We sell pool equipment online, straight to owners of private pools, and want our own cordless tracked pool cleaner for next season. Leaks, blocked brushes and parcel damage cause most returns in this category. We plan 20,000 a year.

1. It cleans the floor and walls of pools up to 100 m² and 2.5 m deep on one charge.
2. It runs for 2 hours on a charge and recharges within 3 hours.
3. It travels at 9 m/min or more and scrubs as it goes.
4. It draws at least 160 litres of water a minute through its filter, holds back dirt of 0.2 mm and larger, and stores at least 3 litres of it. The owner empties it without tools. The filter must stand being lifted out clogged and full of water, at 50 N.
5. It fits within 550 x 470 x 270 mm and weighs no more than 9 kg dry, so that it ships in one carton and one person can handle it.
6. Its handle takes 230 N, for lifting it out while still full of water. The water must then run out by itself.
7. All electrical parts are sealed to IP68 at 2.5 m. The product lives in chlorinated or salt water and in full sun. Bare charging contacts carry less than 1 V.
8. It still works after a 0.8 m drop in its carton.
9. Tracks and brushes can be changed at home with an ordinary screwdriver. Every unit's sealing can be checked before packing, and a leaking unit can be repaired by exchange rather than scrapped.
10. We aim for a factory cost of 180 euros, to sell at about 600 euros. Tooling is paid separately.

Choice of processes and suppliers is yours.

**Design reasoning**

**What the pool asks of it**

1. **Load cases.** At 2.5 m the water presses with 0.25 bar. The worst lift is 230 N on the handle. The worst drive case is the whole dry weight hanging on the tracks: 8.1 kg x 9.81 / 2 = 40 N a side. In the water the robot must sink, but only just, or it will not climb.

**Keeping water out with few openings**

2. **One sealed box; everything else floods.** Separate pods for three motors would need three wet cables with six more entries. One box has three shaft seals, three threaded fittings, one gasket and a test plug. It can be leak-tested alone and exchanged whole. It is glass-filled PBT, which takes up little water, with 3.2 mm walls. Its sides are drawn in beside the battery, because trapped air is buoyancy. I estimate that the robot sinks by about 0.2 kg, still to be tested.

3. **Seals.** The silicone gasket is 3 mm high in a 2.4 mm groove, a squeeze of 20 %, under 22 screws about 40 mm apart or less. Each shaft has a greased twin-lip seal rated at 1 bar, four times the need; wear in grit is to be tested. O-rings seal the motor screws.

**Where the dirt goes**

4. **Order along the body.** Rollers lie at the front, the suction mouth behind them, the basket over the mouth, and the pump ahead of the basket under the top outlet. The flooded body joins basket to pump, so no duct is needed. The cost is that body joints must be lapped, and the lid's open seams leak a little.

5. **Axial pump.** I size for about 185 l/min against 0.04 bar at 2,800 rpm. That is a specific speed of 2,800 x √0.0031 / 0.41^0.75, or about 300. A radial impeller suits values below about 100 and would need a volute. The impeller needs an estimated 0.11 N m, and the motor gives 0.13. It is brushless with its own driver, since it runs all the time.

6. **Basket.** It holds about 3.8 litres. Water enters its 18 x 144 mm slot at about 1.2 m/s and lifts a silicone flap, which shuts when the pump stops. The mesh has 0.18 mm openings. The side windows give about 430 cm², so water crosses them at only 0.07 m/s.

**Driving and scrubbing from two motors**

7. **Ring gear in the wheel.** A motor on the wheel's own axis would have to give 6 N m itself. A 12-tooth pinion in a 54-tooth ring divides by 4.5, so a 36 mm gear motor of 1.5 N m gives about 6 N m after losses. The hanging case needs 40 N x 0.068 m = 2.7 N m. At 110 rpm the track runs at 110 / 4.5 x 0.426 m = 10.4 m/min.

8. **Brushed drives without encoders.** The cost aim decides this. Each motor's bridge limits its current to 1 A, and a shunt shows a stall. Brushless drives would need dearer drivers for motors that turn slowly.

9. **Rollers from the same ring.** An 18-tooth gear turns each roller three times as fast as the wheel, at 73 rpm. The fins move at 20 m/min while the robot travels at 10.4, so they scrub instead of rolling. Each half follows its own track, which lets the robot turn on the spot.

10. **Stretched tracks.** A sprung tensioner would add a slide that grit can jam. The TPU track is moulded 16 mm short, 1.5 %, for an estimated 40 N in each run. The greatest drive pull is 6 / 0.068 = 88 N, so at the current limit the slack run goes loose. Teeth 6 mm deep must then hold it; if they skip, the limit must drop.

11. **Side frames.** Each ASA frame has both wheel stubs moulded on. Track and gear together load the large stub with about 200 N at 20 mm. Over a root of 18.9 mm bored to 13.9 mm (469 mm³) that is 8.5 MPa, against a yield near 45; notch, fatigue and creep are still to be worked out. A screw ahead of the stub stops the track's pull from lifting the frame's nose off the tub. HDPE bushes carry the wheels and run wet.

**Two hours on one pack**

12. **Battery.** I allow 62 W: about 40 for the pump, 20 for the drives and 2 for the electronics. Two hours need 124 Wh. Seven cells in series give 65 Wh and last one hour, so there are two strings: 25.2 V x 5.2 Ah = 131 Wh. An arched clamp with a squeezed foam pad is meant to hold the 0.69 kg pack in a drop.

13. **Leads.** Motor and battery leads stay dry, with loops that let the box's cover be laid aside. Only the button and charging leads run in the water, to M8 plugs on the box. A clip keeps the charging lead away from the impeller. A diode and a bleed resistor keep the charging pins dead.

**Lifting it out**

14. **Handle.** A liner closes the hollow handle to a box section with seven screws; four more hold it to the shell. The robot hangs nose down from it, so of the 230 N about 210 pull rearward and 93 upward. The upward part acts about 112 mm behind the handle's front edge and puts up to about 190 N in each rear screw. Flap-covered slots in the floor drain the body, except its nose.

**How each family is made**

- Tub, frames, shell, top and side covers, wheel discs, hub caps, handle, lid, latch, grille, trim and basket grip: injection-moulded ASA, for sun. Walls are mostly 2.5 to 3 mm and drafted; side cores make the cross holes.
- Box and cover, hinge arms: moulded PBT-GF30. Impeller and flow guide: moulded PP-GF30.
- Wheels, gears and roller hangers: moulded acetal. Wheel and pinion bushes, retaining discs: moulded HDPE.
- Tracks: moulded as endless TPU loops.
- Gasket, flaps, strips, inlet seal, socket cap, brush rings: moulded silicone or EPDM.
- Roller tubes: PVC pipe, sawn, then faced and bored, with moulded PVC plugs cemented in. Roller shafts: turned stainless bar with milled flats.
- Basket and its cover: moulded PP with die-cut mesh welded in.
- Battery clamp: moulded flame-retardant ABS. Main board: FR4.
- Bought: motors, seals, battery pack, button, connectors, water sensor, screws.

**Order of assembly**

1. Screw the frames to the tub; fit strips, drain flap, inlet seal and button.
2. Build the sealed unit, close it and test it for leaks through the plug hole.
3. Lower it into the tub. Press the pinion bushes through the frames onto its seal bosses, fit the pinions, then screw down its rear feet.
4. Fit roller shafts and gears, wheel bushes, wheels and tracks, then side covers, wheel discs and caps.
5. Drop in the basket.
6. Build the upper body, plug in the charging lead, and fix the body with four screws.
7. Hang the rollers last. Two screws free each one for cleaning.

**Check against the brief**

1. Pool: 10.4 m/min x 120 min x 0.215 m of brush sweeps about 270 m², 2.7 times the floor, but only about 1.3 times floor and walls together (100 + 40 x 2.5 = 200 m² in a square pool). Coverage is to be tested. Wall grip is the main doubt: the jet gives at most about 4 N (3.1 kg/s at 1.35 m/s in the throat), so 2 N of sinking weight needs friction of 0.5. To be tested; foam could trim the weight.
2. Run time: 131 / 62 = 2.1 h, a thin margin, to be tested; ageing will use it up, so cells of higher capacity are needed, and a stronger charger with them. Charging: 5.2 Ah / 2.1 A = 2.5 h at full current; the current tapers off toward the end, so the 3 hours are to be tested.
3. Speed: 10.4 m/min at the motor's rated 24 V; a nearly flat pack gives less, so the 9 m/min are to be tested there. Scrubbing effect: to be tested.
4. Flow: about 185 l/min, estimated, less the lid's leakage; to be tested at the basket. The mesh stops 0.2 mm dirt, but the basket's cover closes on a bare rim, so it needs a soft seal, and leakage past it is to be tested. Volume: met, 3.8 litres against 3. Emptying without tools: met, latch and catch open by hand. Basket lift: 25 N on each grip screw and about as much on the cover's sprung catch, the weaker of the two, to be tested.
5. Size: met, 488 x 419 x 237 mm within 550 x 470 x 270. Mass: 8.1 kg estimated, to be weighed.
6. Handle: to be tested, the rear handle screws first. Draining: not yet met. Hanging nose down, it keeps water ahead of the floor slots; the nose needs a drain with a flap.
7. IP68: to be tested; it covers only the box and the connectors. ASA suits the sun; acetal wheel rims and TPU tracks need stabilised grades. Life in chlorine and salt: to be tested, acetal first. Charging pins: designed for under 0.3 V, to be tested.
8. Drop: to be tested, once the carton's cushions are designed.
9. Service: two screws free a roller, met. For a track, the hub cap, wheel disc and side cover come off; springing the cover's two hidden hooks with a screwdriver is to be tested. The sealed unit is exchanged whole, met: two foot screws and two pressed bushes hold it. Its leak test is not yet complete, because the plug that closes the test hole goes in after the test. Before release, a pressure-chamber check of every plugged unit before packing must be added, at the cost of a second fixture.
10. Cost: not costed; the parts must be priced before tooling. Brushed drives, no encoders, no tensioners and moulded-on stubs serve it.

Still open: the large stub still tilts under track pull, by an estimated 0.7°, and must be stiffened. Track tension varies with moulding shrinkage, so the mould must be corrected after first shots. The pack exceeds 100 Wh, so parcels ship as dangerous goods; the client must say whether his carrier takes them.

design.py (build123d, millimetres) builds the pieces and their assembly, and ends with product, the parts list, where each made piece names the folder of its shop programs. Its other words: bodies: what moves as one, the first standing still; joins: how the copies of a body hold; joints: a tree, each at 0 in the pose drawn; stops: copies that meet at the end of a range; couples: gears, screws, belts and cables; rolls: how it runs on the floor; cables: drawn only; order: each copy with the way it comes from, and how far; show: about six seconds of the product at work; along: threaded on before the wire is fixed; limbs: a latch, tab or flap that bends as part of its piece; yearly: how many are made in a year; spec: the ratings, loads, sizes and flows of such a product; drives: what moves each axis; tools: tool points with their payload. Part 1 of 4:

FILE: design.py
"""Cordless tracked pool cleaner. The front (+x) carries the large wheels and the rollers, the rear the handle and the basket."""
from functools import cache
from math import acos, asin, atan2, cos, degrees, hypot, pi, radians, sin, tan

from build123d import *

LENGTH, WIDTH, HEIGHT = 488, 419, 237
WALL = 3  # tub, shell and frames
SKIN = 2.5  # covers
LEFT, RIGHT = 1, -1
SIDES = (LEFT, RIGHT)

# Thread-forming screws in plastic: pilot, clearance hole and boss
PILOT = {2.9: 2.3, 3.5: 2.8, 4.2: 3.4}
CLEAR = {2.9: 3.2, 3: 3.2, 3.5: 3.9, 4.2: 4.6}
BOSS = {2.9: 6.2, 3.5: 7.4, 4.2: 8.6}

# Tracks. Pieces of a track unit have their z along the axles, outward from the track's inner edge.
TRACK_Y, TRACK_W = 153, 46
CLEATS, CLEAT_PITCH, CLEAT_H, BELT = 66, 16.4, 4, 3  # the pitch is that of the fitted track, and twice that of the wheels' ribs
TOOTH_PITCH, TOOTH_H, TOOTH_W = CLEAT_PITCH / 2, 6, 37.5  # the track's inner teeth, whose tips ride on the wheels' drums
BIG_RIBS, SMALL_RIBS, RIB_GAP = 52, 32, 1.2  # ribs and guide flange end so far under the belt
STRETCH = 16  # the track is moulded so much shorter, 1.5 % +-0.4; in TPU of 80 Shore A that gives about 40 N in each run, nearly half the drive's greatest pull
BIG_R, SMALL_R = (ribs * TOOTH_PITCH / (2 * pi) for ribs in (BIG_RIBS, SMALL_RIBS))
BIG_Z, SMALL_Z = (r + BELT / 2 + CLEAT_H for r in (BIG_R, SMALL_R))
HALF_RUNS = (CLEATS * CLEAT_PITCH - pi * (BIG_R + SMALL_R)) / 2
WHEELBASE = HALF_RUNS - (BIG_R - SMALL_R) ** 2 / HALF_RUNS
CENTRES = hypot(WHEELBASE, BIG_Z - SMALL_Z)
WEDGE = degrees(atan2(BIG_Z - SMALL_Z, WHEELBASE))
BIG_X = LENGTH / 2 - BIG_Z
SMALL_X = BIG_X - WHEELBASE

# Wheels and final gears
MODULE, SHIFT, BACKLASH = 2, 0.4, 0.25
RING_TEETH, PINION_TEETH, ROLLER_TEETH = 54, 12, 18
GEAR_Z0, GEAR_Z1 = 2, 16
PINION_ANGLE, ROLLER_ANGLE = 155, -58
PINION_AT, ROLLER_AT = ((MODULE * (RING_TEETH - n) / 2 * cos(radians(a)), MODULE * (RING_TEETH - n) / 2 * sin(radians(a)))
                        for n, a in ((PINION_TEETH, PINION_ANGLE), (ROLLER_TEETH, ROLLER_ANGLE)))
MOTOR_X, MOTOR_Z = BIG_X + PINION_AT[0], BIG_Z + PINION_AT[1]
ROLLER_X, ROLLER_Z = BIG_X + ROLLER_AT[0], BIG_Z + ROLLER_AT[1]
STUB_D, STUB_Z0, STUB_Z1, BUSH_D, HUB_D = 18, -0.7, 40, 22.4, 28
RUN = 0.3  # running clearance of moulded journals, on the diameter
WHEEL_Z0, WEB_Z, FLANGE_Z, WHEEL_Z1 = 1.2, 20, 38, 45
JOURNAL_D, KEEPER_T, KEY_H = 16, 2.5, 0.8
SLEEVE_D, PINION_BUSH_L, PINION_SEAT, PINION_FLANGE, BUSH_GRIP = 24, 12, -0.8, 1.5, 0.08  # the bushes' flanges are also trapped behind their gears

# Side cover, wheel disc and cap
COVER_R, COVER_TAIL_R, COVER_Z0, COVER_Z, COVER_T = 64.5, 37.5, 46.6, 51.5, 2.5  # the wheels' pale rims show between cover and track
RIDGE_H, RIDGE_END, COVER_HOLE_R = 4, -100, 58.5
DISC_R, DISC_CREST_R, DISH_R, DISH_Z, DISC_Z = 63, 59.5, 52, 51, WIDTH / 2 - TRACK_Y
DISC_SEAT_Z, DISC_SCREW_R, CAP_R, CAP_FACE_R = 44, 17.5, 22.2, 19.5
DISC_LIP_Z, CAP_CATCH_Z = COVER_Z + 0.9, 38
HOOK_X, HOOK_Y, HOOK_Z, PEG_X = -90, 39.3, 40, -84  # clips and peg of the side cover

# Plan outlines: height, rear, front, half width, length and depth of the rear corners, of the front corners, and fall to the rear
SKIRT_Z, RIM_Z, DECK_Z = 152, 213, 211.5
SKIRT_LIP, SKIRT_LIP_T = 2.5, 1.8  # the skirt laps over the tub's rim, and the screws draw its ledge down on it
SHELL_SKIRT = (SKIRT_Z, -202, 243, 154.5, 85, 72, 83, 74)
SHELL_WAIST = (180, -194, 219, 146.5, 90, 72, 78, 72)
SHELL_SHOULDER = (209, -184, 191, 138, 97, 72, 73, 70)
SHELL_ROUND = (212, -182.6, 187.6, 136.6, 96, 71, 72, 69)
SHELL_TOP = (RIM_Z, -180.6, 184, 134.6, 95, 69, 70, 67)
LID_SEAT = (DECK_Z, -179, 178, 133, 94, 68, 68, 66)
BAY = (DECK_Z, -166, 60, 126.5, 62, 58, 10, 10)
BAY_FRONT, BAY_LIP_Z = 30, 197
DUCT_FRONT, DUCT_HALF = 118, 89

# Visor and trim strip
VISOR_Z, TRIM_Z, TRIM_TOP = 184.5, 197.5, 209
VISOR_FLOOR = ((VISOR_Z, -100, 209, 138.8, 10, 10, 74, 68), (214, -100, 184.5, 135.9, 10, 10, 71, 68))
TRIM_TAIL, VISOR_TAIL, BAND_T = (51, 58), (91, 104), 2
TRIM_TABS, VISOR_TABS = (68, 82), (112, 126)

# Handle
SHELF_Z, SEAM_TOP_X, SEAM_LOW_X = 177, -113, -119
HANDLE_FALL = (0.042, SEAM_TOP_X)
CREASE = ((-133, -1.8), (SEAM_LOW_X, 1), (-45, -0.4))  # x, and how far the shell's cheek stands out there
HANDLE_LOW = (SHELF_Z, -244, -40, 148.5, 145, 84, 10, 10)
HANDLE_WAIST = (193, -239.3, -40, 143.9, 147, 82, 10, 10)
HANDLE_SHOULDER = (210.5, -234, -40, 139, 150, 80, 10, 10, *HANDLE_FALL)
HANDLE_ROUND = (212.3, -233.2, -40, 138.5, 150, 80, 10, 10, *HANDLE_FALL)
HANDLE_TOP = (213, -231.6, -40, 137.6, 149, 79, 10, 10, *HANDLE_FALL)
HANDLE_MOUTH = (SHELF_Z, -228, -40, 136.2, 149, 80, 10, 10)
NECK = (SHELF_Z, -205, -40, 135.4, 126, 80, 10, 10)
LINER_FACE = ((SHELF_Z + 0.5, -217.5, -40, 133.8, 139, 80, 10, 10), (191, -218.3, -40, 134.1, 139.6, 80, 10, 10),
              (207, -220.4, -40, 134.3, 141.6, 80, 10, 10, *HANDLE_FALL), (211, -222.8, -40, 134.5, 144, 80, 10, 10, *HANDLE_FALL),
              (213, -226.6, -40, 134.8, 147.6, 80, 10, 10, *HANDLE_FALL))
LINER_TIP_X, LINER_SLOT_W, LINER_NOTCH_Y = -150, 30, 60
LINER_SCREWS, LINER_FLANGE_Z = [(-233.5, 0), *[(x, s * y) for x, y in ((-232, 48), (-214, 104), (-171, 129)) for s in SIDES]], 180
HANDLE_WALL = 3
HANDLE_SCREWS = [(x, s * y) for x, y in ((-127, 138.3), (-144, 134.4)) for s in SIDES]

# Lid, top cover and outlet
TOP_FALL, SEAM_X, SEAM_GAP = 0.016, 28, 1.2
DOME_EDGE = (DECK_Z, -178.5, 177.5, 132.5, 93.5, 67.5, 67.5, 65.5)
DOME_BEAD = (214.3, -178, 177, 132, 93, 67, 67, 65)
DOME_LIP = (216, -175.5, 174.5, 129.5, 91, 65, 65, 63)
DOME_SLOPE = (221.2, -150, 158, 110.5, 70, 54, 54, 52, TOP_FALL / 2)
DOME_FLAT = (224.5, -124, 141, 91, 46, 42, 42, 40, TOP_FALL)
PUMP_X = 67
MOUND_FOOT = (220.2, 11.7, 136.3, 86.3, 28, 28, 34, 34)
MOUND_LAP, MOUND_LAP_T = 3.5, 1.3  # a flange under the lid closes the seam
MOUND_BASE = (225, 12, 136, 86, 28, 28, 34, 34)
MOUND_SLOPE = (230.3, 18.5, 121, 81, 26, 26, 29, 29)
MOUND_TOP = (234, 28, 106, 75, 24, 24, 24, 24)
OUTLET_L, OUTLET_W, OUTLET_R = 70, 142, 20
BARS, BAR_PITCH, BAR_W, BAR_Z = 11, 12.8, 6, 233
GRILLE_Z, OUTLET_SCREW_Y = 216, 78
RING_OUT, RING_IN, RING_LIP = 1, -1.2, -3.4  # from the outlet's edge: the grille bears under the cover, and the flow guide under the grille's lip
THROAT_R, THROAT_Z, VANE_Z, FUNNEL_Z, MOUTH_Z = 28, 189, 205, 210, 230
TOP_SCREWS = [(x, s * y) for x, y in ((146, 55), (84, 101)) for s in SIDES]
TIE_SCREWS, TIE_Z = [(37, s * 119) for s in SIDES], DECK_Z - 4  # they hold the top cover down beside the lid's stops
PIVOT_X, ARM_Y, ARM_W, ARM_R, ARM_T, ARM_BACK, LID_OPEN = 56, 104, 14, 34, 6.6, 2.2, 100
FOOT_X, FOOT_HEEL_X, FOOT_Z, FOOT_SPAN, FOOT_T = 15, 25.5, 198, 11, 3.9
LID_WALL_X, LID_WALL_HALF, LID_WALL_Z = -110, 83.5, 181.2  # this wall holds the basket down on its seal
LATCH_HALF, LATCH_Z, LATCH_POSTS, LATCH_POST_Z, LATCH_OPEN = 45, 211.8, [(-154, s * 38) for s in SIDES], 199, 5.5
TONGUE_X, TONGUE_T, TONGUE_HALF, WINDOW_HALF, WINDOW_H = BAY[1] + 0.8, 1.4, 19, 14, 5.5
BARB, RAMP, BARB_HALF = 0.9, 35, 12  # the ramp lets go at about 25 N on the finger lip

# Charging socket, on the left side
SOCKET_X, SOCKET_Y, SOCKET_Z, TETHER = 66, 153.6, 170, 20
COLLAR_D, CAP_BORE = 20, 19.4  # the cap is stretched over the collar

# Tub
FLOOR_Z, TUB_HALF, TUB_DRAFT = 14, 140, 3
TUB_REAR, TUB_REAR_DRAFT, TUB_FRONT, TUB_FRONT_DRAFT, TUB_CORNER_X = -185, 5, 208, 12, 162
FLUTES, FLUTE_DEPTH, FLUTE_END_X = 60, 0.9, 5
LOOP_X, LOOP_L, LOOP_H = 9, 22, 13  # loops on the rim guide the shell, which screws hold; hooks in them would lock its mould's core
TAIL_X0, TAIL_X1, TAIL_Z, TAIL_CURVE, TAIL_R = -222, -138, 20, (-228, 80), 54  # fairings from the rear corners to the frames, and the middle and radius of their hollow faces
TAIL_SCREWS = ((SMALL_X, 25.5), (SMALL_X, 72), (-158, 62))  # x and z
NOSE_SCREW = (205, 99)  # x and z; it ties a side frame to the tub ahead of the large wheel's stub, against the track's pull
WELL_R = 46  # room for the rollers
NOSE_X, NOSE_HALF, BUTTON_Z = 234, 36, 118
PILLARS, POST_D = [(x, s * y, z) for x, y, z in ((-171, 66, 180), (203, 58, 164)) for s in SIDES], 17
FRAME_SCREWS = ((-100, 34), (-100, 80), (50, 34), (50, 105), (158, 116), (158, 97), (141, 66), (133, 46))  # x and z
FRAME_PEGS, FRAME_DEEP = ((-50, 57), (100, 100)), -16
FRAME_R = [r - BELT / 2 - 0.4 for r in (BIG_R, SMALL_R)]
INLET_X, INLET_L, INLET_W, INLET_Z = -57, 18, 144, 50
SPIGOT_BORE, SPIGOT_NECK, SPIGOT_COLLAR, SPIGOT_STEP_Z, SPIGOT_TOP, LIP_PRESS = 2, 3.8, 6.2, 40, 46, 1  # the first three from the basket's slot outward
DRAIN_X, FLAP_T, FLAP_PEG_X, PEG_YS = 126, 1.5, -19.5, (-60, -20, 20, 60)
STRIP_L, STRIP_SLIT, STRIP_PEG_YS = 84, 1.5, (-21, 21)
# Three strips close the floor behind the mouth, and two lead the dirt to it from an open front: x, y and angle
STRIPS = [*[(-96, k * STRIP_L, 0) for k in (-1, 0, 1)], *[(-27, s * 103, -s * 60) for s in SIDES]]
GUIDE_XS, GUIDE_YS, GUIDE_Z, BASKET_PLAY = (-114, -39), (-28, 28), 100, 1  # ribs that lead the basket onto the spigot
HANGER_Y, HANGER_W, HANGER_H, HANGER_SPAN, HANGER_FOOT = 9, 8, 41.5, 14.5, 3.5
HANGER_SCREWS = [(ROLLER_X + k * HANGER_SPAN, s * HANGER_Y) for s in SIDES for k in SIDES]

# Sealed box
BOX_X0, BOX_X1, BOX_HALF, BOX_REAR_R, BOX_FRONT_R, BOX_WALL = 12, 162, 120, 26, 9, 3.2
BOX_Z, FLANGE_TOP, BOX_FLANGE, BOX_SHOULDER_Z, BOX_TOP, BOX_CROWN_HALF = 66, 150, 14.5, 166, 175, 90
BOX_CHAMFER = 21  # clears the roller well
WAIST_X, WAIST_HALF, WAIST_Z = 107, 87, 143  # the box holds so little air that the robot sinks by about 0.2 kg
GROOVE_W, GROOVE_D, GASKET_W, GASKET_H = 3.8, 2.4, 2.5, 3
BOX_SCREW_OUT = 8.5
BOX_SCREWS = [(x, s * y) for s in SIDES for x, y in (
    *[(x, y) for x in (BOX_X0 - BOX_SCREW_OUT, BOX_X1 + BOX_SCREW_OUT) for y in (20, 60)], (4.2, 100), (BOX_X1 + BOX_SCREW_OUT, 100),
    (30, 127.5), *[(x, BOX_HALF + BOX_SCREW_OUT) for x in (52, 85, 118, 150)])]
BOX_FEET, BOX_FOOT_Z = [(22, s * 60) for s in SIDES], 53  # its front hangs in the pinions' bushes
BOX_PLAY = 0.6  # lets the box find its place by those bushes before its feet are screwed down
PLUG_AT = (36, -72)
PORT_YS, PROBE_Y, PORT_Z = (-40, 40), 80, 122
MOTOR_Y, MOTOR_D, MOTOR_PCD, MOTOR_PAD, MOTOR_BOSS, TAPPED = 112.8, 36, 28, 5.8, 22, 7
SHAFT_D, SHAFT_FLAT, SHAFT_L, SHAFT_CUT, SPIGOT_H = 8, 7, 25, 13, 3
SEAL_D, SEAL_W, SEAL_Z, SEAL_STOP_D, SEAL_BOSS_D = 16, 7, 4.2, 12, 20.4  # the seal lies on a shoulder so far from the motor's face
SEAL_TOP = SEAL_Z + SEAL_W + 0.6
O_RING_SEAT, O_RING_DEPTH = 5.5, 0.75  # squeezes an O-ring 3 x 1 by 25 % under each motor screw's flange
SADDLE_Y = 30  # under the drive motors' tails
PUMP_D, PUMP_L, PUMP_Z = 50, 56, BOX_TOP - BOX_WALL
PACK_X, PACK_L, PACK_W, PACK_H, CLAMP_Y, CLAMP_Z = 61, 72, 130, 38, 75, 81
PAD_T, PAD_GAP = 3, 2  # foam between pack and clamp
BOARD_X, BOARD_L, BOARD_W, BOARD_Z = 126, 56, 130, 163
BOARD_SOCKETS = {"battery": (-19, 40), "button": (20, 40), "charger": (14, -40), "pump": (-18, -44), "probe": (8, -57),
                 "left motor": (12, -22), "right motor": (12, 22)}
CABLE_D = 4
LEAD_CLIP, LEAD_CLIP_L, LEAD_CLIP_Z, LEAD_THROAT = (134, BOX_HALF + BOX_SCREW_OUT), 6, 161, 3.2  # it keeps the charging lead from the impeller
BOARD_HOLES = [(a * (BOARD_L / 2 - 5), b * (BOARD_W / 2 - 5)) for a in SIDES for b in SIDES]

# Rollers
BRUSH_PRESS = 1  # the fins reach so far past the track, and the floor bends a whole row of them with about 0.7 N
BRUSH_R, BRUSH_FINS, BRUSH_RINGS, TUBE_D, TUBE_WALL = ROLLER_Z + BRUSH_PRESS, 12, 4, 40, 2
TUBE_BORE, TUBE_SEAT = 36.4, 9  # the pipe's ends are bored for the adapters
ROLLER_Y0, ROLLER_Y1, ADAPTER_T, ADAPTER_HUB_D, ADAPTER_HUB_L = 13.9, 132.4, 2.5, 15, 7  # the roller floats 0.9 each way
TUBE_L = ROLLER_Y1 - ROLLER_Y0 - 2 * ADAPTER_T
BEARING_Y0, BEARING_L, AXLE_Y0, AXLE_END_Y = 141.2, 10, 130.5, 171.5
ROLLER_SEAT = BEARING_Y0 + BEARING_L - 1 - TRACK_Y
CLIP_D, CLIP_T = 5, 0.7  # DIN 6799 size 5
ROLLER_SHIFT = 9.5  # with its hanger unscrewed, a roller slides so far inward off its shaft, and drops out
CLIP_YS = (BEARING_Y0 - 0.15 - CLIP_T, TRACK_Y + GEAR_Z1 + 0.15)

# Basket
BASKET_X0, BASKET_X1, BASKET_HALF, BASKET_REAR_R, BASKET_FRONT_R = -149, -18, 118, 32, 18
BASKET_Z, BASKET_TOP, BASKET_WALL, BASKET_DRAFT, BASKET_RIM = 22, 178, 2, 2.5, 2.5
BASKET_X = (BASKET_X0 + BASKET_X1) / 2
PANES_Z, MESH_T, MESH_LAP = ((54, 104), (110, 160)), 0.3, 3
LONG_PANES, SHORT_PANES, PANE_BAR = (3, 160), (1, 70), 6  # count and overall width
GRIP_L, GRIP_W, GRIP_H, GRIP_END, GRIP_SCREW_Y = 152, 34, 18, 5, 60
GRIP_WELL, GRIP_EDGE, GRIP_RIB = 5, 3, 5.5
FINGER_L, FINGER_W, FINGER_DEPTH = 92, 45, 10  # a well under the grip leaves 22 mm for the fingers
LUG_X, LUG_Y, LUG_Z, COVER_OPEN = -10, 86, 176.5, 123.5
CATCH_Z, CATCH_BARB, CATCH_T, CATCH_HALF, CATCH_BARB_HALF = 162, 1.2, 1.9, 13, 7
COVER_TOP, COVER_LIP = BASKET_TOP + 3, 9  # stiff enough to lift a clogged basket full of water


def inset(row, by, z=None, front=1.0):
    """A plan outline moved inward, and to another height."""
    height, rear, nose, half, *corners = row[:8]
    return (height if z is None else z, rear + by, nose - by * front, half - by, *(max(c - by, 2) for c in corners), *row[8:])


def between(low, high, z):
    """The plan outline at height z on the straight line through two others."""
    return tuple(a + (b - a) * (z - low[0]) / (high[0] - low[0]) for a, b in zip(low, high))


def plan(z, rear, front, half, rear_l, rear_c, front_l, front_c, fall=0.0, level_x=SEAM_X):
    """The body's outline from above: straight sides, bowed ends and eased corners."""
    bow, ease, edges = 0.045, 0.66, []

    def at(x, y):
        return Vector(x, y, z + fall * (x - level_x))

    for s, x, long, deep, far in ((1, front, front_l, front_c, rear + rear_l), (-1, rear, rear_l, rear_c, front - front_l)):
        y = half - deep
        corner = [at(x - s * long, -s * half), at(x - s * bow * (y + 2 * deep), -s * half), at(x - s * bow * y, -s * y)]
        curve = [corner[0], corner[0] + (corner[1] - corner[0]) * ease, corner[2] + (corner[1] - corner[2]) * ease, corner[2]]
        other = [at(p.X, -p.Y) for p in reversed(curve)]
        edges += [Edge.make_bezier(*curve), Edge.make_bezier(curve[-1], at(x + s * bow * y, 0), other[0]),
                  Edge.make_bezier(*other), Edge.make_line(other[-1], at(far, s * half))]
    return Wire(edges)


def stack(*bands):
    """One solid from lofts that stand on each other; each band is a list of outlines, smooth within itself."""
    lofts = [Solid.make_loft(band, ruled=len(band) == 2) for band in bands]
    return lofts[0].fuse(*lofts[1:]).solid() if lofts[1:] else lofts[0]


def hull(*bands):
    """The same from rows of plan sizes."""
    return stack(*[[plan(*row) for row in band] for band in bands])


def rounded(z, x0, x1, half, rear_r, front_r=None, grow=0.0, y=0.0):
    """A rectangle with round corners, at height z."""
    edges, radii = [], (max((front_r or rear_r) + grow, 0.5), max(rear_r + grow, 0.5))
    for k, (sx, sy) in enumerate(((1, -1), (1, 1), (-1, 1), (-1, -1))):
        r = radii[sx < 0]
        centre = ((x1 + grow - r) if sx > 0 else (x0 - grow + r), y + sy * (half + grow - r), z)
        edges.append(Edge.make_circle(r, Plane(centre), 90 * k - 90, 90 * k))
    return Wire([e for a, b in zip(edges, edges[1:] + edges[:1]) for e in (a, Edge.make_line(a @ 1, b @ 0))])


def tray(z0, z1, *outline, grow=0.0, draft=1.0, y=0.0):
    """A round-cornered block with that outline at z1, which draft makes larger toward z0."""
    return stack([rounded(z0, *outline, grow=grow + abs(z1 - z0) * tan(radians(draft)), y=y), rounded(z1, *outline, grow=grow, y=y)])


def block(x0, x1, y0, y1, z0, z1, draft=0.0):
    """A rib or pad with these sizes at z1, which draft makes larger toward z0."""
    (x0, x1), (y0, y1), g = sorted((x0, x1)), sorted((y0, y1)), abs(z1 - z0) * tan(radians(draft))
    if not draft:
        return Solid.make_box(x1 - x0, y1 - y0, abs(z1 - z0), Plane((x0, y0, min(z0, z1))))
    return stack([Wire.make_polygon([(x0 - e, y0 - e, z), (x1 + e, y0 - e, z), (x1 + e, y1 + e, z), (x0 - e, y1 + e, z)]) for z, e in ((z0, g), (z1, 0))])


def post(x, y, z0, z1, d, draft=0.7, on=Plane.XY):
    """A boss or core pin of diameter d at z1, which draft makes larger toward z0; with a negative draft, d holds at z0."""
    root = Plane(on.from_local_coords((x, y, z0)), z_dir=on.z_dir * (1 if z1 > z0 else -1))
    h = abs(z1 - z0)
    taper = h * tan(radians(draft))
    return Solid.make_cone(d / 2 + max(taper, 0), d / 2 + min(taper, 0), h, root) if draft else Solid.make_cylinder(d / 2, h, root)


def hole(x, y, z0, z1, d, on=Plane.XY):
    return post(x, y, z0, z1, d, 0, on)


def pilot(x, y, mouth, floor, size, on=Plane.XY):
    """The cored hole for a thread-forming screw, with its lead-in."""
    way = 1 if floor > mouth else -1
    return post(x, y, mouth, floor, PILOT[size], -0.6, on).fuse(post(x, y, mouth - way, mouth + way * 0.5, PILOT[size] - 0.1, 35, on))


def across(points, half=200):
    """A side profile of (x, z) points, drawn right across the robot."""
    return Solid.extrude(Face(Wire.make_polygon([(x, -half, z) for x, z in points])), (0, 2 * half, 0))


def lengthwise(points, x0, x1):
    """A cross profile of (y, z) points, drawn from x0 to x1."""
    return Solid.extrude(Face(Wire.make_polygon([(x0, y, z) for y, z in points])), (x1 - x0, 0, 0))


def flank(side):
    """The plane whose x and y are the robot's x and height, the height counted downward on the left side, and whose z is the distance out to that side."""
    return Plane((0, 0, 0), x_dir=(1, 0, 0), z_dir=(0, side, 0))


def side_hole(side, x, z, y0, y1, d, draft=0.0):
    return post(x, -side * z, y0, y1, d, draft, flank(side))


def turned(shape, count, start=0.0):
    """Copies of a feature, evenly round the z axis."""
    return [shape.rotate(Axis.Z, start + 360 * k / count) for k in range(count)]


def polar(r, angle, z=0.0):
    return Vector(r * cos(radians(angle)), r * sin(radians(angle)), z)


def d_bore(z0, z1, play=0.12, draft=0.7):
    """The seat for an 8 mm shaft with a flat toward +x; it is tightest at z1."""
    return post(0, 0, z0, z1, SHAFT_D + play, draft) & block(SHAFT_FLAT - (SHAFT_D - play) / 2, -9, -9, 9, z0, z1, draft)


def seat_bore(x, y, mouth, floor, d, on=Plane.XY, land=7):
    """A bore that grips over a land behind its lead-in."""
    way = 1 if floor > mouth else -1
    end = mouth + way * (land + 0.6)
    return post(x, y, mouth - way, mouth + way * 0.6, d, 30, on).fuse(hole(x, y, mouth, end, d, on), post(x, y, floor, end, d + 0.4, 1.5, on))


def sector(points, angle):
    """A profile of (r, z) points, swept through so many degrees about +x."""
    return Solid.revolve(Face(Wire.make_polygon([(r, 0, z) for r, z in points])), angle, Axis.Z).rotate(Axis.Z, -angle / 2)


def gear(teeth, z, grow=0.0, ring=False):
    """An involute outline of 20 degrees with a tooth on +x; for a ring gear, the room inside its teeth."""
    pitch, angle = MODULE * teeth / 2, radians(20)
    base = pitch * cos(angle)
    tip, root = (pitch + MODULE * (SHIFT + k) + grow for k in ((1.25, -1) if ring else (1, -1.25)))
    thick = MODULE * (pi / 2 + 2 * SHIFT * tan(angle)) + (BACKLASH if ring else -BACKLASH)

    def half(r):
        roll = acos(min(base / r, 1))
        return degrees(thick / (2 * pitch) + tan(angle) - angle - tan(roll) + roll + grow / base)

    start, edges = max(base, root), []
    radii = (start, (2 * start + tip) / 3, tip)
    for k in range(teeth):
        a, b = 360 * k / teeth, 360 * (k + 1) / teeth
        up, down = ([polar(r, a + s * half(r), z) for r in radii] for s in (-1, 1))
        feet = polar(root, a - half(start), z), polar(root, a + half(start), z)
        edges += [Edge.make_line(feet[0], up[0])] if root < base else []
        edges += [Edge.make_three_point_arc(*up), Edge.make_line(up[2], down[2]), Edge.make_three_point_arc(*down[::-1])]
        edges += [Edge.make_line(down[0], feet[1])] if root < base else []
        edges.append(Edge.make_line(feet[1], polar(root, b - half(start), z)))
    return Wire(edges)


def wedge(big, small, z=0.0, centres=CENTRES):
    """The outline round both wheels of a side, with the large one at the origin and the small one on -x."""
    lean, tail = degrees(asin((big - small) / centres)), Vector(-centres, 0, 0)
    nose = Edge.make_three_point_arc(*(polar(big, a, z) for a in (-90 - lean, 0, 90 + lean)))
    rear = Edge.make_three_point_arc(*(tail + polar(small, a, z) for a in (90 + lean, 180, 270 - lean)))
    return Wire([nose, Edge.make_line(nose @ 1, rear @ 0), rear, Edge.make_line(rear @ 1, nose @ 0)])


# ---------------------------------------------------------------- upper body

SOCKET_FACE = Plane((SOCKET_X, SOCKET_Y, SOCKET_Z), x_dir=(-1, 0, 0), z_dir=(0, cos(radians(1)), sin(radians(1))))


def dormer(wall=0.0):
    """The bulge that gives the charging socket an upright face."""
    def arch(depth, grow):
        with BuildSketch(SOCKET_FACE.offset(-wall - depth)) as face:
            low = SKIRT_Z + (0 if wall else 2) - SOCKET_Z
            Polygon((-21 - grow, low), (TETHER + 13 + grow, low), (TETHER + 9 + grow, 16 + grow), (-16 - grow, 16 + grow), align=None)
            fillet(face.vertices().group_by(Axis.Y)[-1], 14 + grow)
        return face.sketch.wire()
    return stack([arch(0, -wall), arch(14, 7 - wall)])


def socket_holes(out):
    return [side_hole(LEFT, x, SOCKET_Z, SOCKET_Y - WALL - 0.5, out, d) for x, d in ((SOCKET_X, 16.2), (SOCKET_X - TETHER, 4))]


def band(out, z0=VISOR_Z - 6, z1=RIM_Z + 3):
    """All that lies behind the floor of the visor's recess, or behind a face so far outside it."""
    return hull([inset(between(*VISOR_FLOOR, z), -out, front=1.25) for z in (z0, z1)])


def visor_recess(wall=0.0):
    corners = [(TRIM_TAIL[0] - 3 - wall, RIM_Z + 2), (TRIM_TAIL[1] - 1 - wall, TRIM_Z - wall), (VISOR_TAIL[0] - 1 - wall, TRIM_Z - wall),
               (VISOR_TAIL[1] - 1 - wall, VISOR_Z - wall), (260, VISOR_Z - wall), (260, RIM_Z + 2)]
    return across(corners) - band(-wall)


def band_tabs():
    """Side, x, ledge height and floor y of each snap tab of visor and trim strip."""
    return [(s, x, z, between(*VISOR_FLOOR, z)[3]) for xs, z in ((VISOR_TABS, VISOR_Z), (TRIM_TABS, TRIM_Z)) for x in xs for s in SIDES]


def handle_pocket(wall=0.0):
    corners = [(SEAM_LOW_X + wall, SHELF_Z - wall), (SEAM_TOP_X + wall, RIM_Z + 2), (-260, RIM_Z + 2), (-260, SHELF_Z - wall)]
    return across(corners) - hull([inset(NECK, wall - 0.1, SHELF_Z - 6), inset(NECK, wall + 0.7, RIM_Z + 4)])


def scoop(wall=0.0):
    """The finger recess under the latch."""
    return stack([rounded(204 - wall, -200, -176, LATCH_HALF - 4, 6, grow=wall), rounded(RIM_Z + 1, -200, -170.5, LATCH_HALF + 3, 6, grow=wall)])


def cheek(s):
    """It carries the handle's flank on into the shell, and leaves a crease that runs out."""
    half = between(SHELL_SKIRT, SHELL_WAIST, SHELF_Z)[3]
    sections = [[(half + out + 0.1, SHELF_Z - 6.5), (half + out, SHELF_Z + 0.5), (half + out - 9.3, SHELL_SHOULDER[0] - 2), (half - 16, SHELF_Z)] for x, out in CREASE]
    wires = [Wire.make_polygon([(x, s * y, z) for y, z in section]) for (x, out), section in zip(CREASE, sections)]
    return stack(wires[:2], wires[1:])


@cache
def make_shell():
    rows = [SHELL_SKIRT, SHELL_WAIST, SHELL_SHOULDER]
    inner = [inset(row, WALL, front=1.3) for row in rows]
    under, land = DECK_Z - WALL, inset(SHELL_SKIRT, 0, SKIRT_Z - SKIRT_LIP + 0.8)
    room = hull([inset(SHELL_SKIRT, SKIRT_LIP_T - 0.15, SKIRT_Z - 6), inset(SHELL_SKIRT, SKIRT_LIP_T)], inner) - block(-300, 300, -200, 200, under, 220)
    room = room.fuse(dormer(WALL)).cut(visor_recess(WALL)).cut(handle_pocket(WALL)).cut(scoop(WALL))
    room = room.cut(*[post(x, y, RIM_Z, z, BOSS[4.2] - 0.6) for x, y, z in PILLARS])  # bosses for the tub's pillars
    with BuildPart() as shell:
        add(hull([inset(SHELL_SKIRT, 0.8, SKIRT_Z - SKIRT_LIP), land], [land, SHELL_SKIRT], rows, [SHELL_SHOULDER, SHELL_ROUND, SHELL_TOP]))
        add([dormer(), *[cheek(s) for s in SIDES]])
        add([visor_recess(), handle_pocket(), scoop()], mode=Mode.SUBTRACT)
        add(hull([LID_SEAT, inset(LID_SEAT, -0.2, RIM_Z + 1)]), mode=Mode.SUBTRACT)
        add(room, mode=Mode.SUBTRACT)
        # the lip round the basket bay, and the openings for basket, outlet and hinge arms
        behind = block(-300, BAY_FRONT, -200, 200, 190, 220)
        add(hull([inset(BAY, -2.1, BAY_LIP_Z), inset(BAY, -2.4, under + 1)]) & behind)
        add(hull([inset(BAY, 0.1, BAY_LIP_Z - 1), inset(BAY, -0.2, RIM_Z)]) & behind, mode=Mode.SUBTRACT)
        barb = [(-2.4, BAY_LIP_Z + 4.5), (-0.9, BAY_LIP_Z + 4.5), (BARB, BAY_LIP_Z + 0.5), (BARB, BAY_LIP_Z), *[(x, BAY_LIP_Z - (BARB + 0.5) * tan(radians(RAMP))) for x in (-0.5, -2.4)]]
        add(across([(TONGUE_X + x, z) for x, z in barb], BARB_HALF))  # for the latch
        add(tray(under - 1, RIM_Z, 0, DUCT_FRONT, DUCT_HALF, 24, draft=0), mode=Mode.SUBTRACT)
        for s in SIDES:
            add([block(PIVOT_X - 7, PIVOT_X + 7, s * ARM_Y + k * (ARM_W / 2 + 0.3), s * ARM_Y + k * (ARM_W / 2 + 3.8), under + 1, DECK_Z + 2.2) for k in SIDES])
            add([block(PIVOT_X - 4.5, PIVOT_X + 4.5, s * ARM_Y + k * (ARM_W / 2 + 0.3), s * ARM_Y + k * (ARM_W / 2 + 7), under + 1, under - 1.5) for k in SIDES])
            add(block(BAY_FRONT - 1, PIVOT_X + 6, s * ARM_Y - ARM_W / 2 - 0.3, s * ARM_Y + ARM_W / 2 + 0.3, under - 2, RIM_Z + 2), mode=Mode.SUBTRACT)
            add([side_hole(s, PIVOT_X, DECK_Z, ARM_Y - 12.5, ARM_Y + 12.5, 4.25),
                 block(PIVOT_X - 2.125, PIVOT_X + 2.125, s * ARM_Y - 12.5, s * ARM_Y + 12.5, DECK_Z, RIM_Z + 2)], mode=Mode.SUBTRACT)
        add([pilot(x, y, z, under if x < 0 else VISOR_Z - WALL, 4.2) for x, y, z in PILLARS], mode=Mode.SUBTRACT)
        add([hole(x, y, SHELF_Z - WALL - 1, SHELF_Z + 1, CLEAR[3.5]) for x, y in HANDLE_SCREWS], mode=Mode.SUBTRACT)
        add([post(x, y, under + 1, TIE_Z - SKIN, 10.6, 1) for x, y in TIE_SCREWS])
        add([post(x, y, RIM_Z, TIE_Z, BOSS[2.9] + 0.3, 2) for x, y in TIE_SCREWS], mode=Mode.SUBTRACT)
        add([hole(x, y, TIE_Z - WALL, RIM_Z, CLEAR[2.9]) for x, y in TOP_SCREWS + TIE_SCREWS], mode=Mode.SUBTRACT)
        for s, x, z, y in band_tabs():
            add([block(x - 4.2, x + 4.2, s * (y - 0.7), s * (y + BAND_T + 0.2), z - WALL - 6, z),
                 block(x - 4.2, x + 4.2, s * y, s * (y + BAND_T + 1), z - WALL - 6, z - WALL)], mode=Mode.SUBTRACT)
        add(socket_holes(SOCKET_Y + 1), mode=Mode.SUBTRACT)
    return shell.part


def band_strip(tail, z0, z1):
    """A strip that lies in the recess between two heights, and snaps through the ledge under it."""
    with BuildPart() as strip:
        add(band(BAND_T) - band(0.1, VISOR_Z - 7, RIM_Z + 4))
        add(across([(tail[0], z1), (tail[1], z0), (260, z0), (260, z1)]), mode=Mode.INTERSECT)
        for s, x, z, y in band_tabs():
            if z == z0:
                catch = z - WALL - 0.1
                tab = [(0.2, z + 0.5), (0.6, catch - 3), (1.4, catch - 3), (BAND_T + 0.7, catch - 0.6), (BAND_T + 0.7, catch), (BAND_T + 0.05, catch), (BAND_T, z), (BAND_T - 0.3, z + 0.5)]
                add(lengthwise([(s * (y + out), height) for out, height in tab], x - 4, x + 4))
    return strip.part


def make_visor():
    return band_strip(VISOR_TAIL, VISOR_Z, TRIM_Z - 0.4)


def make_trim_strip():
    return band_strip(TRIM_TAIL, TRIM_Z, TRIM_TOP)


def handle_skin(wall=0.0):
    rows = [inset(row, wall) for row in (HANDLE_LOW, HANDLE_WAIST, HANDLE_SHOULDER)]
    if wall:
        return hull([inset(rows[0], 0, SHELF_Z - 2), rows[0]], rows)
    return hull(rows, [HANDLE_SHOULDER, HANDLE_ROUND, HANDLE_TOP])


def handle_mouth():
    return hull([inset(HANDLE_MOUTH, -0.5, SHELF_Z - 3), inset(HANDLE_MOUTH, 0.05, RIM_Z + 5)])


def flange_top(x):
    """The liner's flange grows thinner to the rear, as its side core wants.."""
    return LINER_FLANGE_Z + SKIN + (x - LINER_SCREWS[0][0]) * tan(radians(0.7))


def flange_slab():
    return across([(-260, LINER_FLANGE_Z), (-140, LINER_FLANGE_Z), (-140, flange_top(-140)), (-260, flange_top(-260))])


def make_handle():
    bosses = [(x, y, SHELF_Z, 3.5) for x, y in HANDLE_SCREWS] + [(x, y, flange_top(x), 2.9) for x, y in LINER_SCREWS]
    inside = [post(x, y, RIM_Z, SHELF_Z, BOSS[3.5] - 0.4, 0.6) for x, y in HANDLE_SCREWS]
    inside += [post(x, y, RIM_Z, LINER_FLANGE_Z + 1, BOSS[2.9] - 0.4, 0.6) - flange_slab() for x, y in LINER_SCREWS]
    inside += [block(x - 0.9, x + 0.9, y, y * 1.2, RIM_Z, SHELF_Z, 0.6) for x, y in HANDLE_SCREWS]  # ribs to the wall
    with BuildPart() as handle:
        add(handle_skin())
        add(handle_skin(HANDLE_WALL).cut(*inside), mode=Mode.SUBTRACT)
        add(handle_mouth(), mode=Mode.SUBTRACT)
        add(across([(SEAM_LOW_X - 0.5, SHELF_Z - 1), (SEAM_TOP_X - 0.5, RIM_Z + 1), (0, RIM_Z + 9), (0, SHELF_Z - 1)]), mode=Mode.SUBTRACT)
        add([pilot(x, y, z, 205 if x == HANDLE_SCREWS[-1][0] else 200, size) for x, y, z, size in bosses], mode=Mode.SUBTRACT)
    return handle.part


def liner_back(by=0.0):
    """The hidden face of the liner, which ends in a land against the handle's mouth."""
    low, waist, shoulder, round_, top = LINER_FACE
    rows = [(z, row[1] - 2.3, row[2], row[3] + 1.8, row[4] + 2.3, *row[5:]) for z, row in ((low[0], low), (waist[0], waist), (shoulder[0] - 1.5, shoulder))]
    land = [(*inset(HANDLE_MOUTH, 0.1, z), *HANDLE_FALL) for z in (top[0] - 2.7, top[0])]
    rows = [inset(row, by) for row in rows + land]
    return hull(rows[:2], rows[1:3], rows[2:4], rows[3:])


def liner_vents():
    """A slot and two notches through the liner's top, which let the air out of the hollow handle."""
    return [block(-230, -225.4, -LINER_SLOT_W / 2, LINER_SLOT_W / 2, 200, RIM_Z),
            *[block(-229, -223.6, s * LINER_NOTCH_Y - 0.8, s * LINER_NOTCH_Y + 0.8, 200, RIM_Z) for s in SIDES]]


def liner_holes():
    return [hole(x, y, LINER_FLANGE_Z, RIM_Z, CLEAR[2.9]) & flange_slab() for x, y in LINER_SCREWS]


def make_handle_liner():
    low, waist, shoulder, round_, top = LINER_FACE
    with BuildPart() as liner:
        add(liner_back())
        # a flange under the handle's bosses reaches out to its wall, and makes a box section of the two
        add(hull([inset(between(HANDLE_LOW, HANDLE_WAIST, flange_top(LINER_TIP_X)), HANDLE_WALL + RUN, z) for z in (SHELF_Z, HANDLE_WAIST[0])]) & flange_slab())
        add(liner_holes(), mode=Mode.SUBTRACT)
        add(hull([inset(low, 0, SHELF_Z - 1), waist], [waist, shoulder], [shoulder, round_, top], [top, inset(top, 0, RIM_Z + 2)]), mode=Mode.SUBTRACT)
        add([block(LINER_TIP_X, 0, -200, 200, 220, 170, 1), *liner_vents()], mode=Mode.SUBTRACT)
    return liner.part


@cache
def dome(wall=0.0):
    """The common skin of lid and top cover, or the room under it."""
    if not wall:
        land = inset(DOME_EDGE, 0.04, DECK_Z + 1.7)
        return hull([DOME_EDGE, land], [land, DOME_BEAD], [DOME_BEAD, inset(DOME_BEAD, 0.9, DOME_LIP[0] - 0.6), DOME_LIP], [DOME_LIP, DOME_SLOPE, DOME_FLAT])
    lip, slope, flat = (inset(row, by, row[0] - wall) for row, by in ((DOME_LIP, wall / 5), (DOME_SLOPE, 0), (DOME_FLAT, 0)))
    return hull([inset(DOME_EDGE, wall, DECK_Z - 1), lip], [lip, slope, flat])


def mound(wall=0.0):
    """The raised surround of the outlet, or the room under it."""
    foot = inset(MOUND_FOOT, wall, MOUND_FOOT[0] - 2 * wall)
    rows = [inset(row, wall * by, row[0] - wall * down) for row, by, down in ((MOUND_BASE, 1, 0.5), (MOUND_SLOPE, 0.5, 0.9), (MOUND_TOP, 0.3, 1))]
    return hull([foot, rows[0]], rows)


def outlet(z0, z1, grow=0.0, draft=0.0):
    return tray(z0, z1, PUMP_X - OUTLET_L / 2, PUMP_X + OUTLET_L / 2, OUTLET_W / 2, OUTLET_R, grow=grow, draft=draft)


def make_lid():
    wall = (LID_WALL_X, 60, LID_WALL_HALF, 24)
    ahead = across([(-35, LID_WALL_Z - 1), (11.5, 196), (12, 240), (100, 240), (100, LID_WALL_Z - 1)])
    inside = [tray(230, LID_WALL_Z, *wall, draft=0.6).cut(tray(LID_WALL_Z - 1, 231, *wall, grow=-1.9, draft=0.6), ahead)]
    inside += [post(x, y, 225, LATCH_POST_Z + 2.5, BOSS[2.9]) for x, y in LATCH_POSTS]
    for s in SIDES:  # hollow posts for the hinge arms
        line = (FOOT_X - 4, FOOT_HEEL_X, FOOT_SPAN - 1, 2)
        inside.append(tray(228, FOOT_Z, *line, y=s * ARM_Y, draft=0.6) - tray(FOOT_Z - 1, 229, *line, grow=-2.2, y=s * ARM_Y, draft=0.6))
        inside += [post(FOOT_X, s * ARM_Y + k * FOOT_SPAN, 228, FOOT_Z, BOSS[2.9] + 0.6, 0.6) for k in SIDES]
        gusset = across([(FOOT_X - 2, FOOT_Z + 4), (FOOT_X - 2, 228), (FOOT_X - 50, 228)])  # spreads the load of the opening stop
        inside += [gusset & block(-40, 30, y - 0.6, y + 0.6, 228, FOOT_Z, 0.6) for y in (s * ARM_Y - FOOT_SPAN, s * ARM_Y + FOOT_SPAN)]
    with BuildPart() as lid:
        add(dome())
        add(dome(SKIN).cut(*inside), mode=Mode.SUBTRACT)
        add([feature & block(-200, 100, -200, 200, 170, DECK_Z + 0.5) for feature in inside])
        add(block(SEAM_X - SEAM_GAP / 2, 200, -200, 200, 190, 240), mode=Mode.SUBTRACT)
        add(hull([inset(MOUND_BASE, -SEAM_GAP, z) for z in (215, 230)]), mode=Mode.SUBTRACT)
        add([tray(205, 230, -200, -173, LATCH_HALF + 0.6, 1, draft=0), block(-173.4, -170, -49, 49, 205, LATCH_Z + 2)], mode=Mode.SUBTRACT)  # notch and seat of the latch
        add([pilot(x, y, LATCH_POST_Z + 2.5, 216.5, 2.9) for x, y in LATCH_POSTS], mode=Mode.SUBTRACT)
        add([pilot(FOOT_X, s * (ARM_Y + k * FOOT_SPAN), FOOT_Z, 219.3 - 2 * k, 2.9) for s in SIDES for k in SIDES], mode=Mode.SUBTRACT)
    return lid.part


def make_top_cover():
    stop_x = BAY_FRONT + 1
    stop_z = DECK_Z + (PIVOT_X - stop_x) * tan(radians(LID_OPEN - 90)) + ARM_BACK / cos(radians(LID_OPEN - 90))
    bosses = [(x, y, DECK_Z, 220) for x, y in TOP_SCREWS] + [(x, y, TIE_Z, 216) for x, y in TIE_SCREWS]
    inside = [post(x, y, 240, z, BOSS[2.9]) for x, y, z, floor in bosses] + [post(PUMP_X, s * OUTLET_SCREW_Y, 240, GRILLE_Z + 2, BOSS[2.9]) for s in SIDES]
    for s in SIDES:  # ribs that close the hinge bearings, and the stop of the open lid
        inside += [block(PIVOT_X - 4, PIVOT_X + 4, s * ARM_Y + k * (ARM_W / 2 + 1), s * ARM_Y + k * (ARM_W / 2 + 3), 230, DECK_Z + 2.2, 0.7) for k in SIDES]
        inside.append(block(stop_x, stop_x + 2, s * ARM_Y - 5, s * ARM_Y + 5, 230, stop_z, 0.7))
    with BuildPart() as cover:
        add(dome() & block(SEAM_X + SEAM_GAP / 2, 200, -200, 200, 190, 240))
        add([mound(), hull([inset(MOUND_FOOT, -MOUND_LAP, MOUND_FOOT[0] + z) for z in (0, MOUND_LAP_T)]) & block(0, SEAM_X, -200, 200, 190, 240)])
        add(((dome(SKIN) & block(SEAM_X, 200, -200, 200, 190, 240)) + mound(SKIN)).cut(*inside), mode=Mode.SUBTRACT)
        add([post(x, y, DECK_Z, TIE_Z, BOSS[2.9]) for x, y in TIE_SCREWS])
        add(outlet(228, 240), mode=Mode.SUBTRACT)
        add(block(PUMP_X - 7, PUMP_X + 7, -OUTLET_W / 2 - 2.5, OUTLET_W / 2 + 2.5, 228, MOUND_TOP[0] - SKIN + 1), mode=Mode.SUBTRACT)  # air vents over the grille's ring
        add([pilot(*boss, 2.9) for boss in bosses], mode=Mode.SUBTRACT)
        add([pilot(PUMP_X, s * OUTLET_SCREW_Y, GRILLE_Z + 2, 228.5, 2.9) for s in SIDES], mode=Mode.SUBTRACT)
    return cover.part


def make_grille():
    ring_top, line = MOUND_TOP[0] - SKIN, (PUMP_X - OUTLET_L / 2, PUMP_X + OUTLET_L / 2, OUTLET_W / 2, OUTLET_R)
    with BuildPart() as grille:
        with BuildSketch(Plane.YZ.offset(PUMP_X)):
            with Locations((0, (ring_top - 1 + HEIGHT) / 2)), GridLocations(BAR_PITCH, 0, BARS, 1):
                Trapezoid(BAR_W, HEIGHT - ring_top + 1, 86)
            fillet(vertices().group_by(Axis.Y)[-1], 1.2)
        extrude(amount=OUTLET_L, both=True)
        add(stack([rounded(z, *line, grow=g) for z, g in ((ring_top - 1, -0.6), (HEIGHT - 2, -1.5), (HEIGHT + 0.3, -4.5))]), mode=Mode.INTERSECT)
        add(outlet(GRILLE_Z, ring_top, RING_OUT, 0.7))
        for s in SIDES:
            add(tray(GRILLE_Z, GRILLE_Z + 2, PUMP_X - 6, PUMP_X + 6, 7, 4, y=s * (OUTLET_SCREW_Y - 2.5), draft=0))
            add(hole(PUMP_X, s * OUTLET_SCREW_Y, GRILLE_Z, GRILLE_Z + 2, CLEAR[2.9]), mode=Mode.SUBTRACT)
        add([outlet(GRILLE_Z - 1, MOUTH_Z, RING_IN, 0.7), outlet(GRILLE_Z - 1, BAR_Z, RING_LIP, 0.7)], mode=Mode.SUBTRACT)
    return grille.part


def circle_of_eight(r, z):
    """A circle round the pump axis in eight arcs, to loft to a round-cornered mouth."""
    marks = (-80, -35, 35, 80, 100, 145, 215, 260, 280)
    return Wire([Edge.make_circle(r, Plane((PUMP_X, 0, z)), a, b) for a, b in zip(marks, marks[1:])])

def make_flow_guide():
    line, wall, ear = (PUMP_X - OUTLET_L / 2, PUMP_X + OUTLET_L / 2, OUTLET_W / 2, OUTLET_R), 2.2, GRILLE_Z - 2.4
    rim = RING_IN - RUN
    edge = OUTLET_W / 2 + rim
    with BuildPart() as guide:
        add(stack([circle_of_eight(THROAT_R + wall, THROAT_Z), circle_of_eight(THROAT_R + wall + 0.3, FUNNEL_Z - 1.5)],
                  [circle_of_eight(THROAT_R + wall + 0.3, FUNNEL_Z - 1.5), rounded(MOUTH_Z - 2, *line, grow=rim)],
                  [rounded(z, *line, grow=rim) for z in (MOUTH_Z - 2, MOUTH_Z)]))
        for s in SIDES:  # ears, under those of the grille
            hanger = [(edge - 2.2, MOUTH_Z - 2), (edge, MOUTH_Z - 2), (edge + 0.15, GRILLE_Z), (OUTLET_SCREW_Y + 4.5, GRILLE_Z), (OUTLET_SCREW_Y + 4.5, ear), (edge - 2, ear)]
            add(lengthwise([(s * y, z) for y, z in hanger], PUMP_X - 6, PUMP_X + 6))
            add(hole(PUMP_X, s * OUTLET_SCREW_Y, ear, GRILLE_Z, CLEAR[2.9]), mode=Mode.SUBTRACT)
        add(stack([circle_of_eight(THROAT_R + 0.2, THROAT_Z), circle_of_eight(THROAT_R, VANE_Z)],
                  [circle_of_eight(THROAT_R, VANE_Z), circle_of_eight(THROAT_R + 0.2, FUNNEL_Z)],
                  [circle_of_eight(THROAT_R + 0.2, FUNNEL_Z), rounded(MOUTH_Z, *line, grow=RING_LIP)]), mode=Mode.SUBTRACT)
        # stator vanes round a hollow hub
        add([vane.moved(Pos(PUMP_X, 0, 0)) for vane in turned(block(6, THROAT_R + 1, -0.8, 0.8, VANE_Z, FUNNEL_Z - 0.5, 1.5), 5)])
        add(post(PUMP_X, 0, VANE_Z, FUNNEL_Z + 4, 13, 6))
        add(post(PUMP_X, 0, VANE_Z, FUNNEL_Z + 2, 9, 6), mode=Mode.SUBTRACT)
    return guide.part


def arm_profile(by=0.0):
    """The arm from the side: a leg from the pivot and an arc up to the foot."""
    outer, back, front = ARM_R + ARM_T - by, by - ARM_BACK, ARM_T - ARM_BACK - by
    with BuildSketch(Plane.XZ) as profile:
        Circle(outer)
        Circle(ARM_R + by, mode=Mode.SUBTRACT)
        with Locations((0, FOOT_Z - DECK_Z - 1 - 2 * by)):
            Rectangle(50, 50, align=(Align.MAX, Align.MAX), mode=Mode.INTERSECT)
        Polygon((back, -2.2 * by), (back, -outer + 0.5), (0, -outer), (front, -outer + ARM_T / 2 - by), (front, -2.2 * by), align=None)
        if not by:
            Circle(4.6)
    return profile.sketch


def make_hinge_arm():
    """The pivot is the origin; the foot lies where the shut lid's post ends."""
    foot_x, heel_x, foot_z = FOOT_X - PIVOT_X, FOOT_HEEL_X - PIVOT_X, FOOT_Z - DECK_Z
    with BuildPart() as arm:
        extrude(arm_profile(), amount=ARM_W / 2, both=True, taper=0.6)
        for s in SIDES:  # pockets leave an I section
            extrude(arm_profile(2).moved(Pos(0, s * ARM_W / 2, 0)), amount=ARM_W / 2 - 1.5, dir=(0, -s, 0), taper=1, mode=Mode.SUBTRACT)
        sections = [Wire.make_polygon([(x, y, foot_z - z) for x, z in ((foot_x - 4.5 + g, 0), (heel_x + 1 - 3 * g, 0), (heel_x + 1 - 3 * g, FOOT_T + 0.1 - t), (foot_x - 4.5 + g, FOOT_T + 0.1 - t))])
                    for y, g, t in ((-FOOT_SPAN - 4.5, 2, 0.2), (-FOOT_SPAN - 1, 0.2, 0.16), (0, 0, 0), (FOOT_SPAN + 1, 0.2, 0.16), (FOOT_SPAN + 4.5, 2, 0.2))]
        add(stack(*map(list, zip(sections, sections[1:]))))
        add([hole(foot_x, k * FOOT_SPAN, foot_z - FOOT_T - 0.5, foot_z, CLEAR[2.9]) for k in SIDES], mode=Mode.SUBTRACT)
        add([side_hole(LEFT, 0, 0, -2.5, 2.5, 4.12), *[side_hole(s, 0, 0, ARM_W, 2.5, 4.12, 0.6) for s in SIDES]], mode=Mode.SUBTRACT)  # the shell's saddle traps the pin
    return arm.part


WINDOW_Z = BAY_LIP_Z - BARB * tan(radians(RAMP)) - 0.15


def latch_window(out):
    return block(out, TONGUE_X + TONGUE_T + 0.3, -WINDOW_HALF, WINDOW_HALF, WINDOW_Z, WINDOW_Z + WINDOW_H)


def make_latch():
    top, tip, back = LATCH_Z + 2, WINDOW_Z - 3.5, TONGUE_X + TONGUE_T
    half = [(-187, LATCH_HALF), (-172.6, LATCH_HALF), (-168, 59), (-146, 44)]
    with BuildPart() as latch:
        with BuildSketch(Plane.XY.offset(LATCH_Z)) as plate:
            Polygon(*[(x, -y) for x, y in half], *half[::-1], align=None)
            fillet(plate.vertices().filter_by(lambda v: v.X != half[1][0]), 3)
        extrude(amount=top - LATCH_Z)
        add(tray(LATCH_Z, top + 1.8, -187, -174, LATCH_HALF, 3, draft=2, grow=-0.2))  # finger lip
        add(block(-186.6, -184.6, -LATCH_HALF + 5, LATCH_HALF - 5, LATCH_Z + 1, LATCH_Z - 3, 2))
        add([across([(-185, LATCH_Z + 1), (-185, LATCH_Z - 2.8), (-176, LATCH_Z - 0.6), (-175.8, LATCH_Z + 1)]) & block(-190, -170, s * (LATCH_HALF - 7), s * (LATCH_HALF - 5), LATCH_Z + 1, LATCH_Z - 3, 2)
             for s in SIDES])  # its cheeks
        add([post(x, y, LATCH_Z + 1, LATCH_POST_Z, 10.6, 1) for x, y in LATCH_POSTS])
        # the sprung tongue, whose window takes the shell's barb, and the wings beside it
        tongue = [(TONGUE_X - 0.15, LATCH_Z), (TONGUE_X + 0.05, tip + 1.2), (TONGUE_X + 0.5, tip), (back - 0.05, tip), (back + 0.2, LATCH_Z)]
        add(across(tongue) & block(-170, -160, -TONGUE_HALF, TONGUE_HALF, LATCH_Z, tip, 1))
        for s in SIDES:
            wing = lengthwise([(s * (TONGUE_HALF + 1.6), LATCH_Z), (s * (TONGUE_HALF + 1.8), LATCH_Z - 7.5), (s * 30, LATCH_Z - 5.5), (s * 34, LATCH_Z)], -170, -160)
            add(wing & block(TONGUE_X + 0.8, back + 0.6, -40, 40, LATCH_Z, LATCH_Z - 8, 1))
        add(latch_window(TONGUE_X - 1), mode=Mode.SUBTRACT)
        for x, y in LATCH_POSTS:
            add([post(x, y, top + 1, LATCH_POST_Z + 2.5, BOSS[2.9] + 0.3), hole(x, y, LATCH_POST_Z - 1, top, CLEAR[2.9])], mode=Mode.SUBTRACT)
    return latch.part


def make_socket_cap():
    """It pushes over the socket's collar, and is drawn unstretched; the tether's peg is pulled through the shell."""
    with BuildPart() as cap:
        with BuildSketch(Plane.XZ) as section:
            Polygon((CAP_BORE / 2, 0), (12.5, 0), (12, 13), (0, 13), (0, 10), (CAP_BORE / 2, 10), align=None)
            fillet(section.vertices().filter_by(lambda v: v.X == 12), 1.5)
        revolve(axis=Axis.Z)
        with BuildSketch(Plane.XZ):
            with BuildLine():
                Line((10, 13), (TETHER + 1, 13))
                ThreePointArc((TETHER + 1, 13), (TETHER + 7.5, 6.5), (TETHER + 1, 0))
                Polyline((TETHER + 1, 0), (TETHER - 4, 0), (TETHER - 4, 1.6), (TETHER + 1, 1.6))
                ThreePointArc((TETHER + 1, 1.6), (TETHER + 5.9, 6.5), (TETHER + 1, 11.4))
                Polyline((TETHER + 1, 11.4), (10, 11.4), (10, 13))
            make_face()
        extrude(amount=3.5, both=True)
        add(peg().moved(Pos(TETHER, 0, 0)))
    return cap.part


def peg():
    """A soft pull-through peg for a 4 mm hole in a wall that lies under z = 0."""
    with BuildPart() as plug:
        with BuildSketch(Plane.XZ):
            Polygon((0, 0.5), (2, 0.5), (2, -WALL), (2.7, -WALL), (2.7, -WALL - 0.6), (1.3, -WALL - 3), (0, -WALL - 3), align=None)
        revolve(axis=Axis.Z)
    return plug.part


# ---------------------------------------------------------------- tub, side frames and running gear

def tub_half(z):
    return TUB_HALF + (z - FLOOR_Z) * tan(radians(TUB_DRAFT))


def tub_row(z, by=0.0):
    rise = z - FLOOR_Z
    rear, front = TUB_REAR - rise * tan(radians(TUB_REAR_DRAFT)), TUB_FRONT + rise * tan(radians(TUB_FRONT_DRAFT))
    return inset((z, rear, front, tub_half(z), 72, 64, front - TUB_CORNER_X, 68), by)


def fluted(row):
    """A plan outline with shallow flutes round its rear, which fade out along the sides."""
    nose, _, other_nose, _, left, back, right, _ = edges = [e for e in plan(*row).edges()]
    front = [e for e in edges if e.bounding_box().min.X > FLUTE_END_X]
    ends = [Vector(FLUTE_END_X, s * row[3], row[0]) for s in SIDES]
    path = Wire([Edge.make_line(ends[0], left @ 0), left, back, right, Edge.make_line(right @ 1, ends[1])])
    marks, flutes = [path @ (k / FLUTES / 2) for k in range(2 * FLUTES + 1)], []
    for k in range(FLUTES):
        a, middle, b = marks[2 * k:2 * k + 3]
        depth = FLUTE_DEPTH * min(1, (min(k, FLUTES - 1 - k) + 2) / 7)
        flutes.append(Edge.make_bezier(a, middle * 2 - (a + b) / 2 + Vector(0, 0, 1).cross(b - a).normalized() * 2 * depth, b))
    return Wire([*front, Edge.make_line(other_nose @ 1, ends[0]), *flutes, Edge.make_line(ends[1], nose @ 0)])


def well(wall=0.0):
    """The room of the rollers, open below and to the front."""
    r = WELL_R + wall
    with BuildPart() as room:
        with BuildSketch(Plane.XZ):
            with BuildLine():
                arc = CenterArc((ROLLER_X, ROLLER_Z), r, 90, 87)
                Polyline(arc @ 1, arc @ 1 + arc % 1 * 50, (270, -5), (270, ROLLER_Z + r), arc @ 0)
            make_face()
        extrude(amount=170, both=True)
    return room.part


BUTTON_FACE = Plane((NOSE_X, 0, BUTTON_Z), x_dir=(0, 1, 0), z_dir=(cos(radians(1)), 0, -sin(radians(1))))


def nose(wall=0.0):
    """The upright panel for the power button."""
    return tray(SKIRT_Z + wall, 80, 190, NOSE_X, NOSE_HALF, 10, grow=-wall - (BUTTON_Z - 80) * tan(radians(1)))


def basket_outline(z, by=0.0):
    return rounded(z, BASKET_X0, BASKET_X1, BASKET_HALF, BASKET_REAR_R, BASKET_FRONT_R, grow=-by - (BASKET_TOP - z) * tan(radians(BASKET_DRAFT)))


def tub_posts():
    """Place, foot and top of the hollow pillars for the shell and the posts for the sealed box.."""
    tops = PILLARS + [(x, y, BOX_FOOT_Z) for x, y in BOX_FEET]
    return [(x, y, ROLLER_Z + WELL_R if x > ROLLER_X else FLOOR_Z, z) for x, y, z in tops]
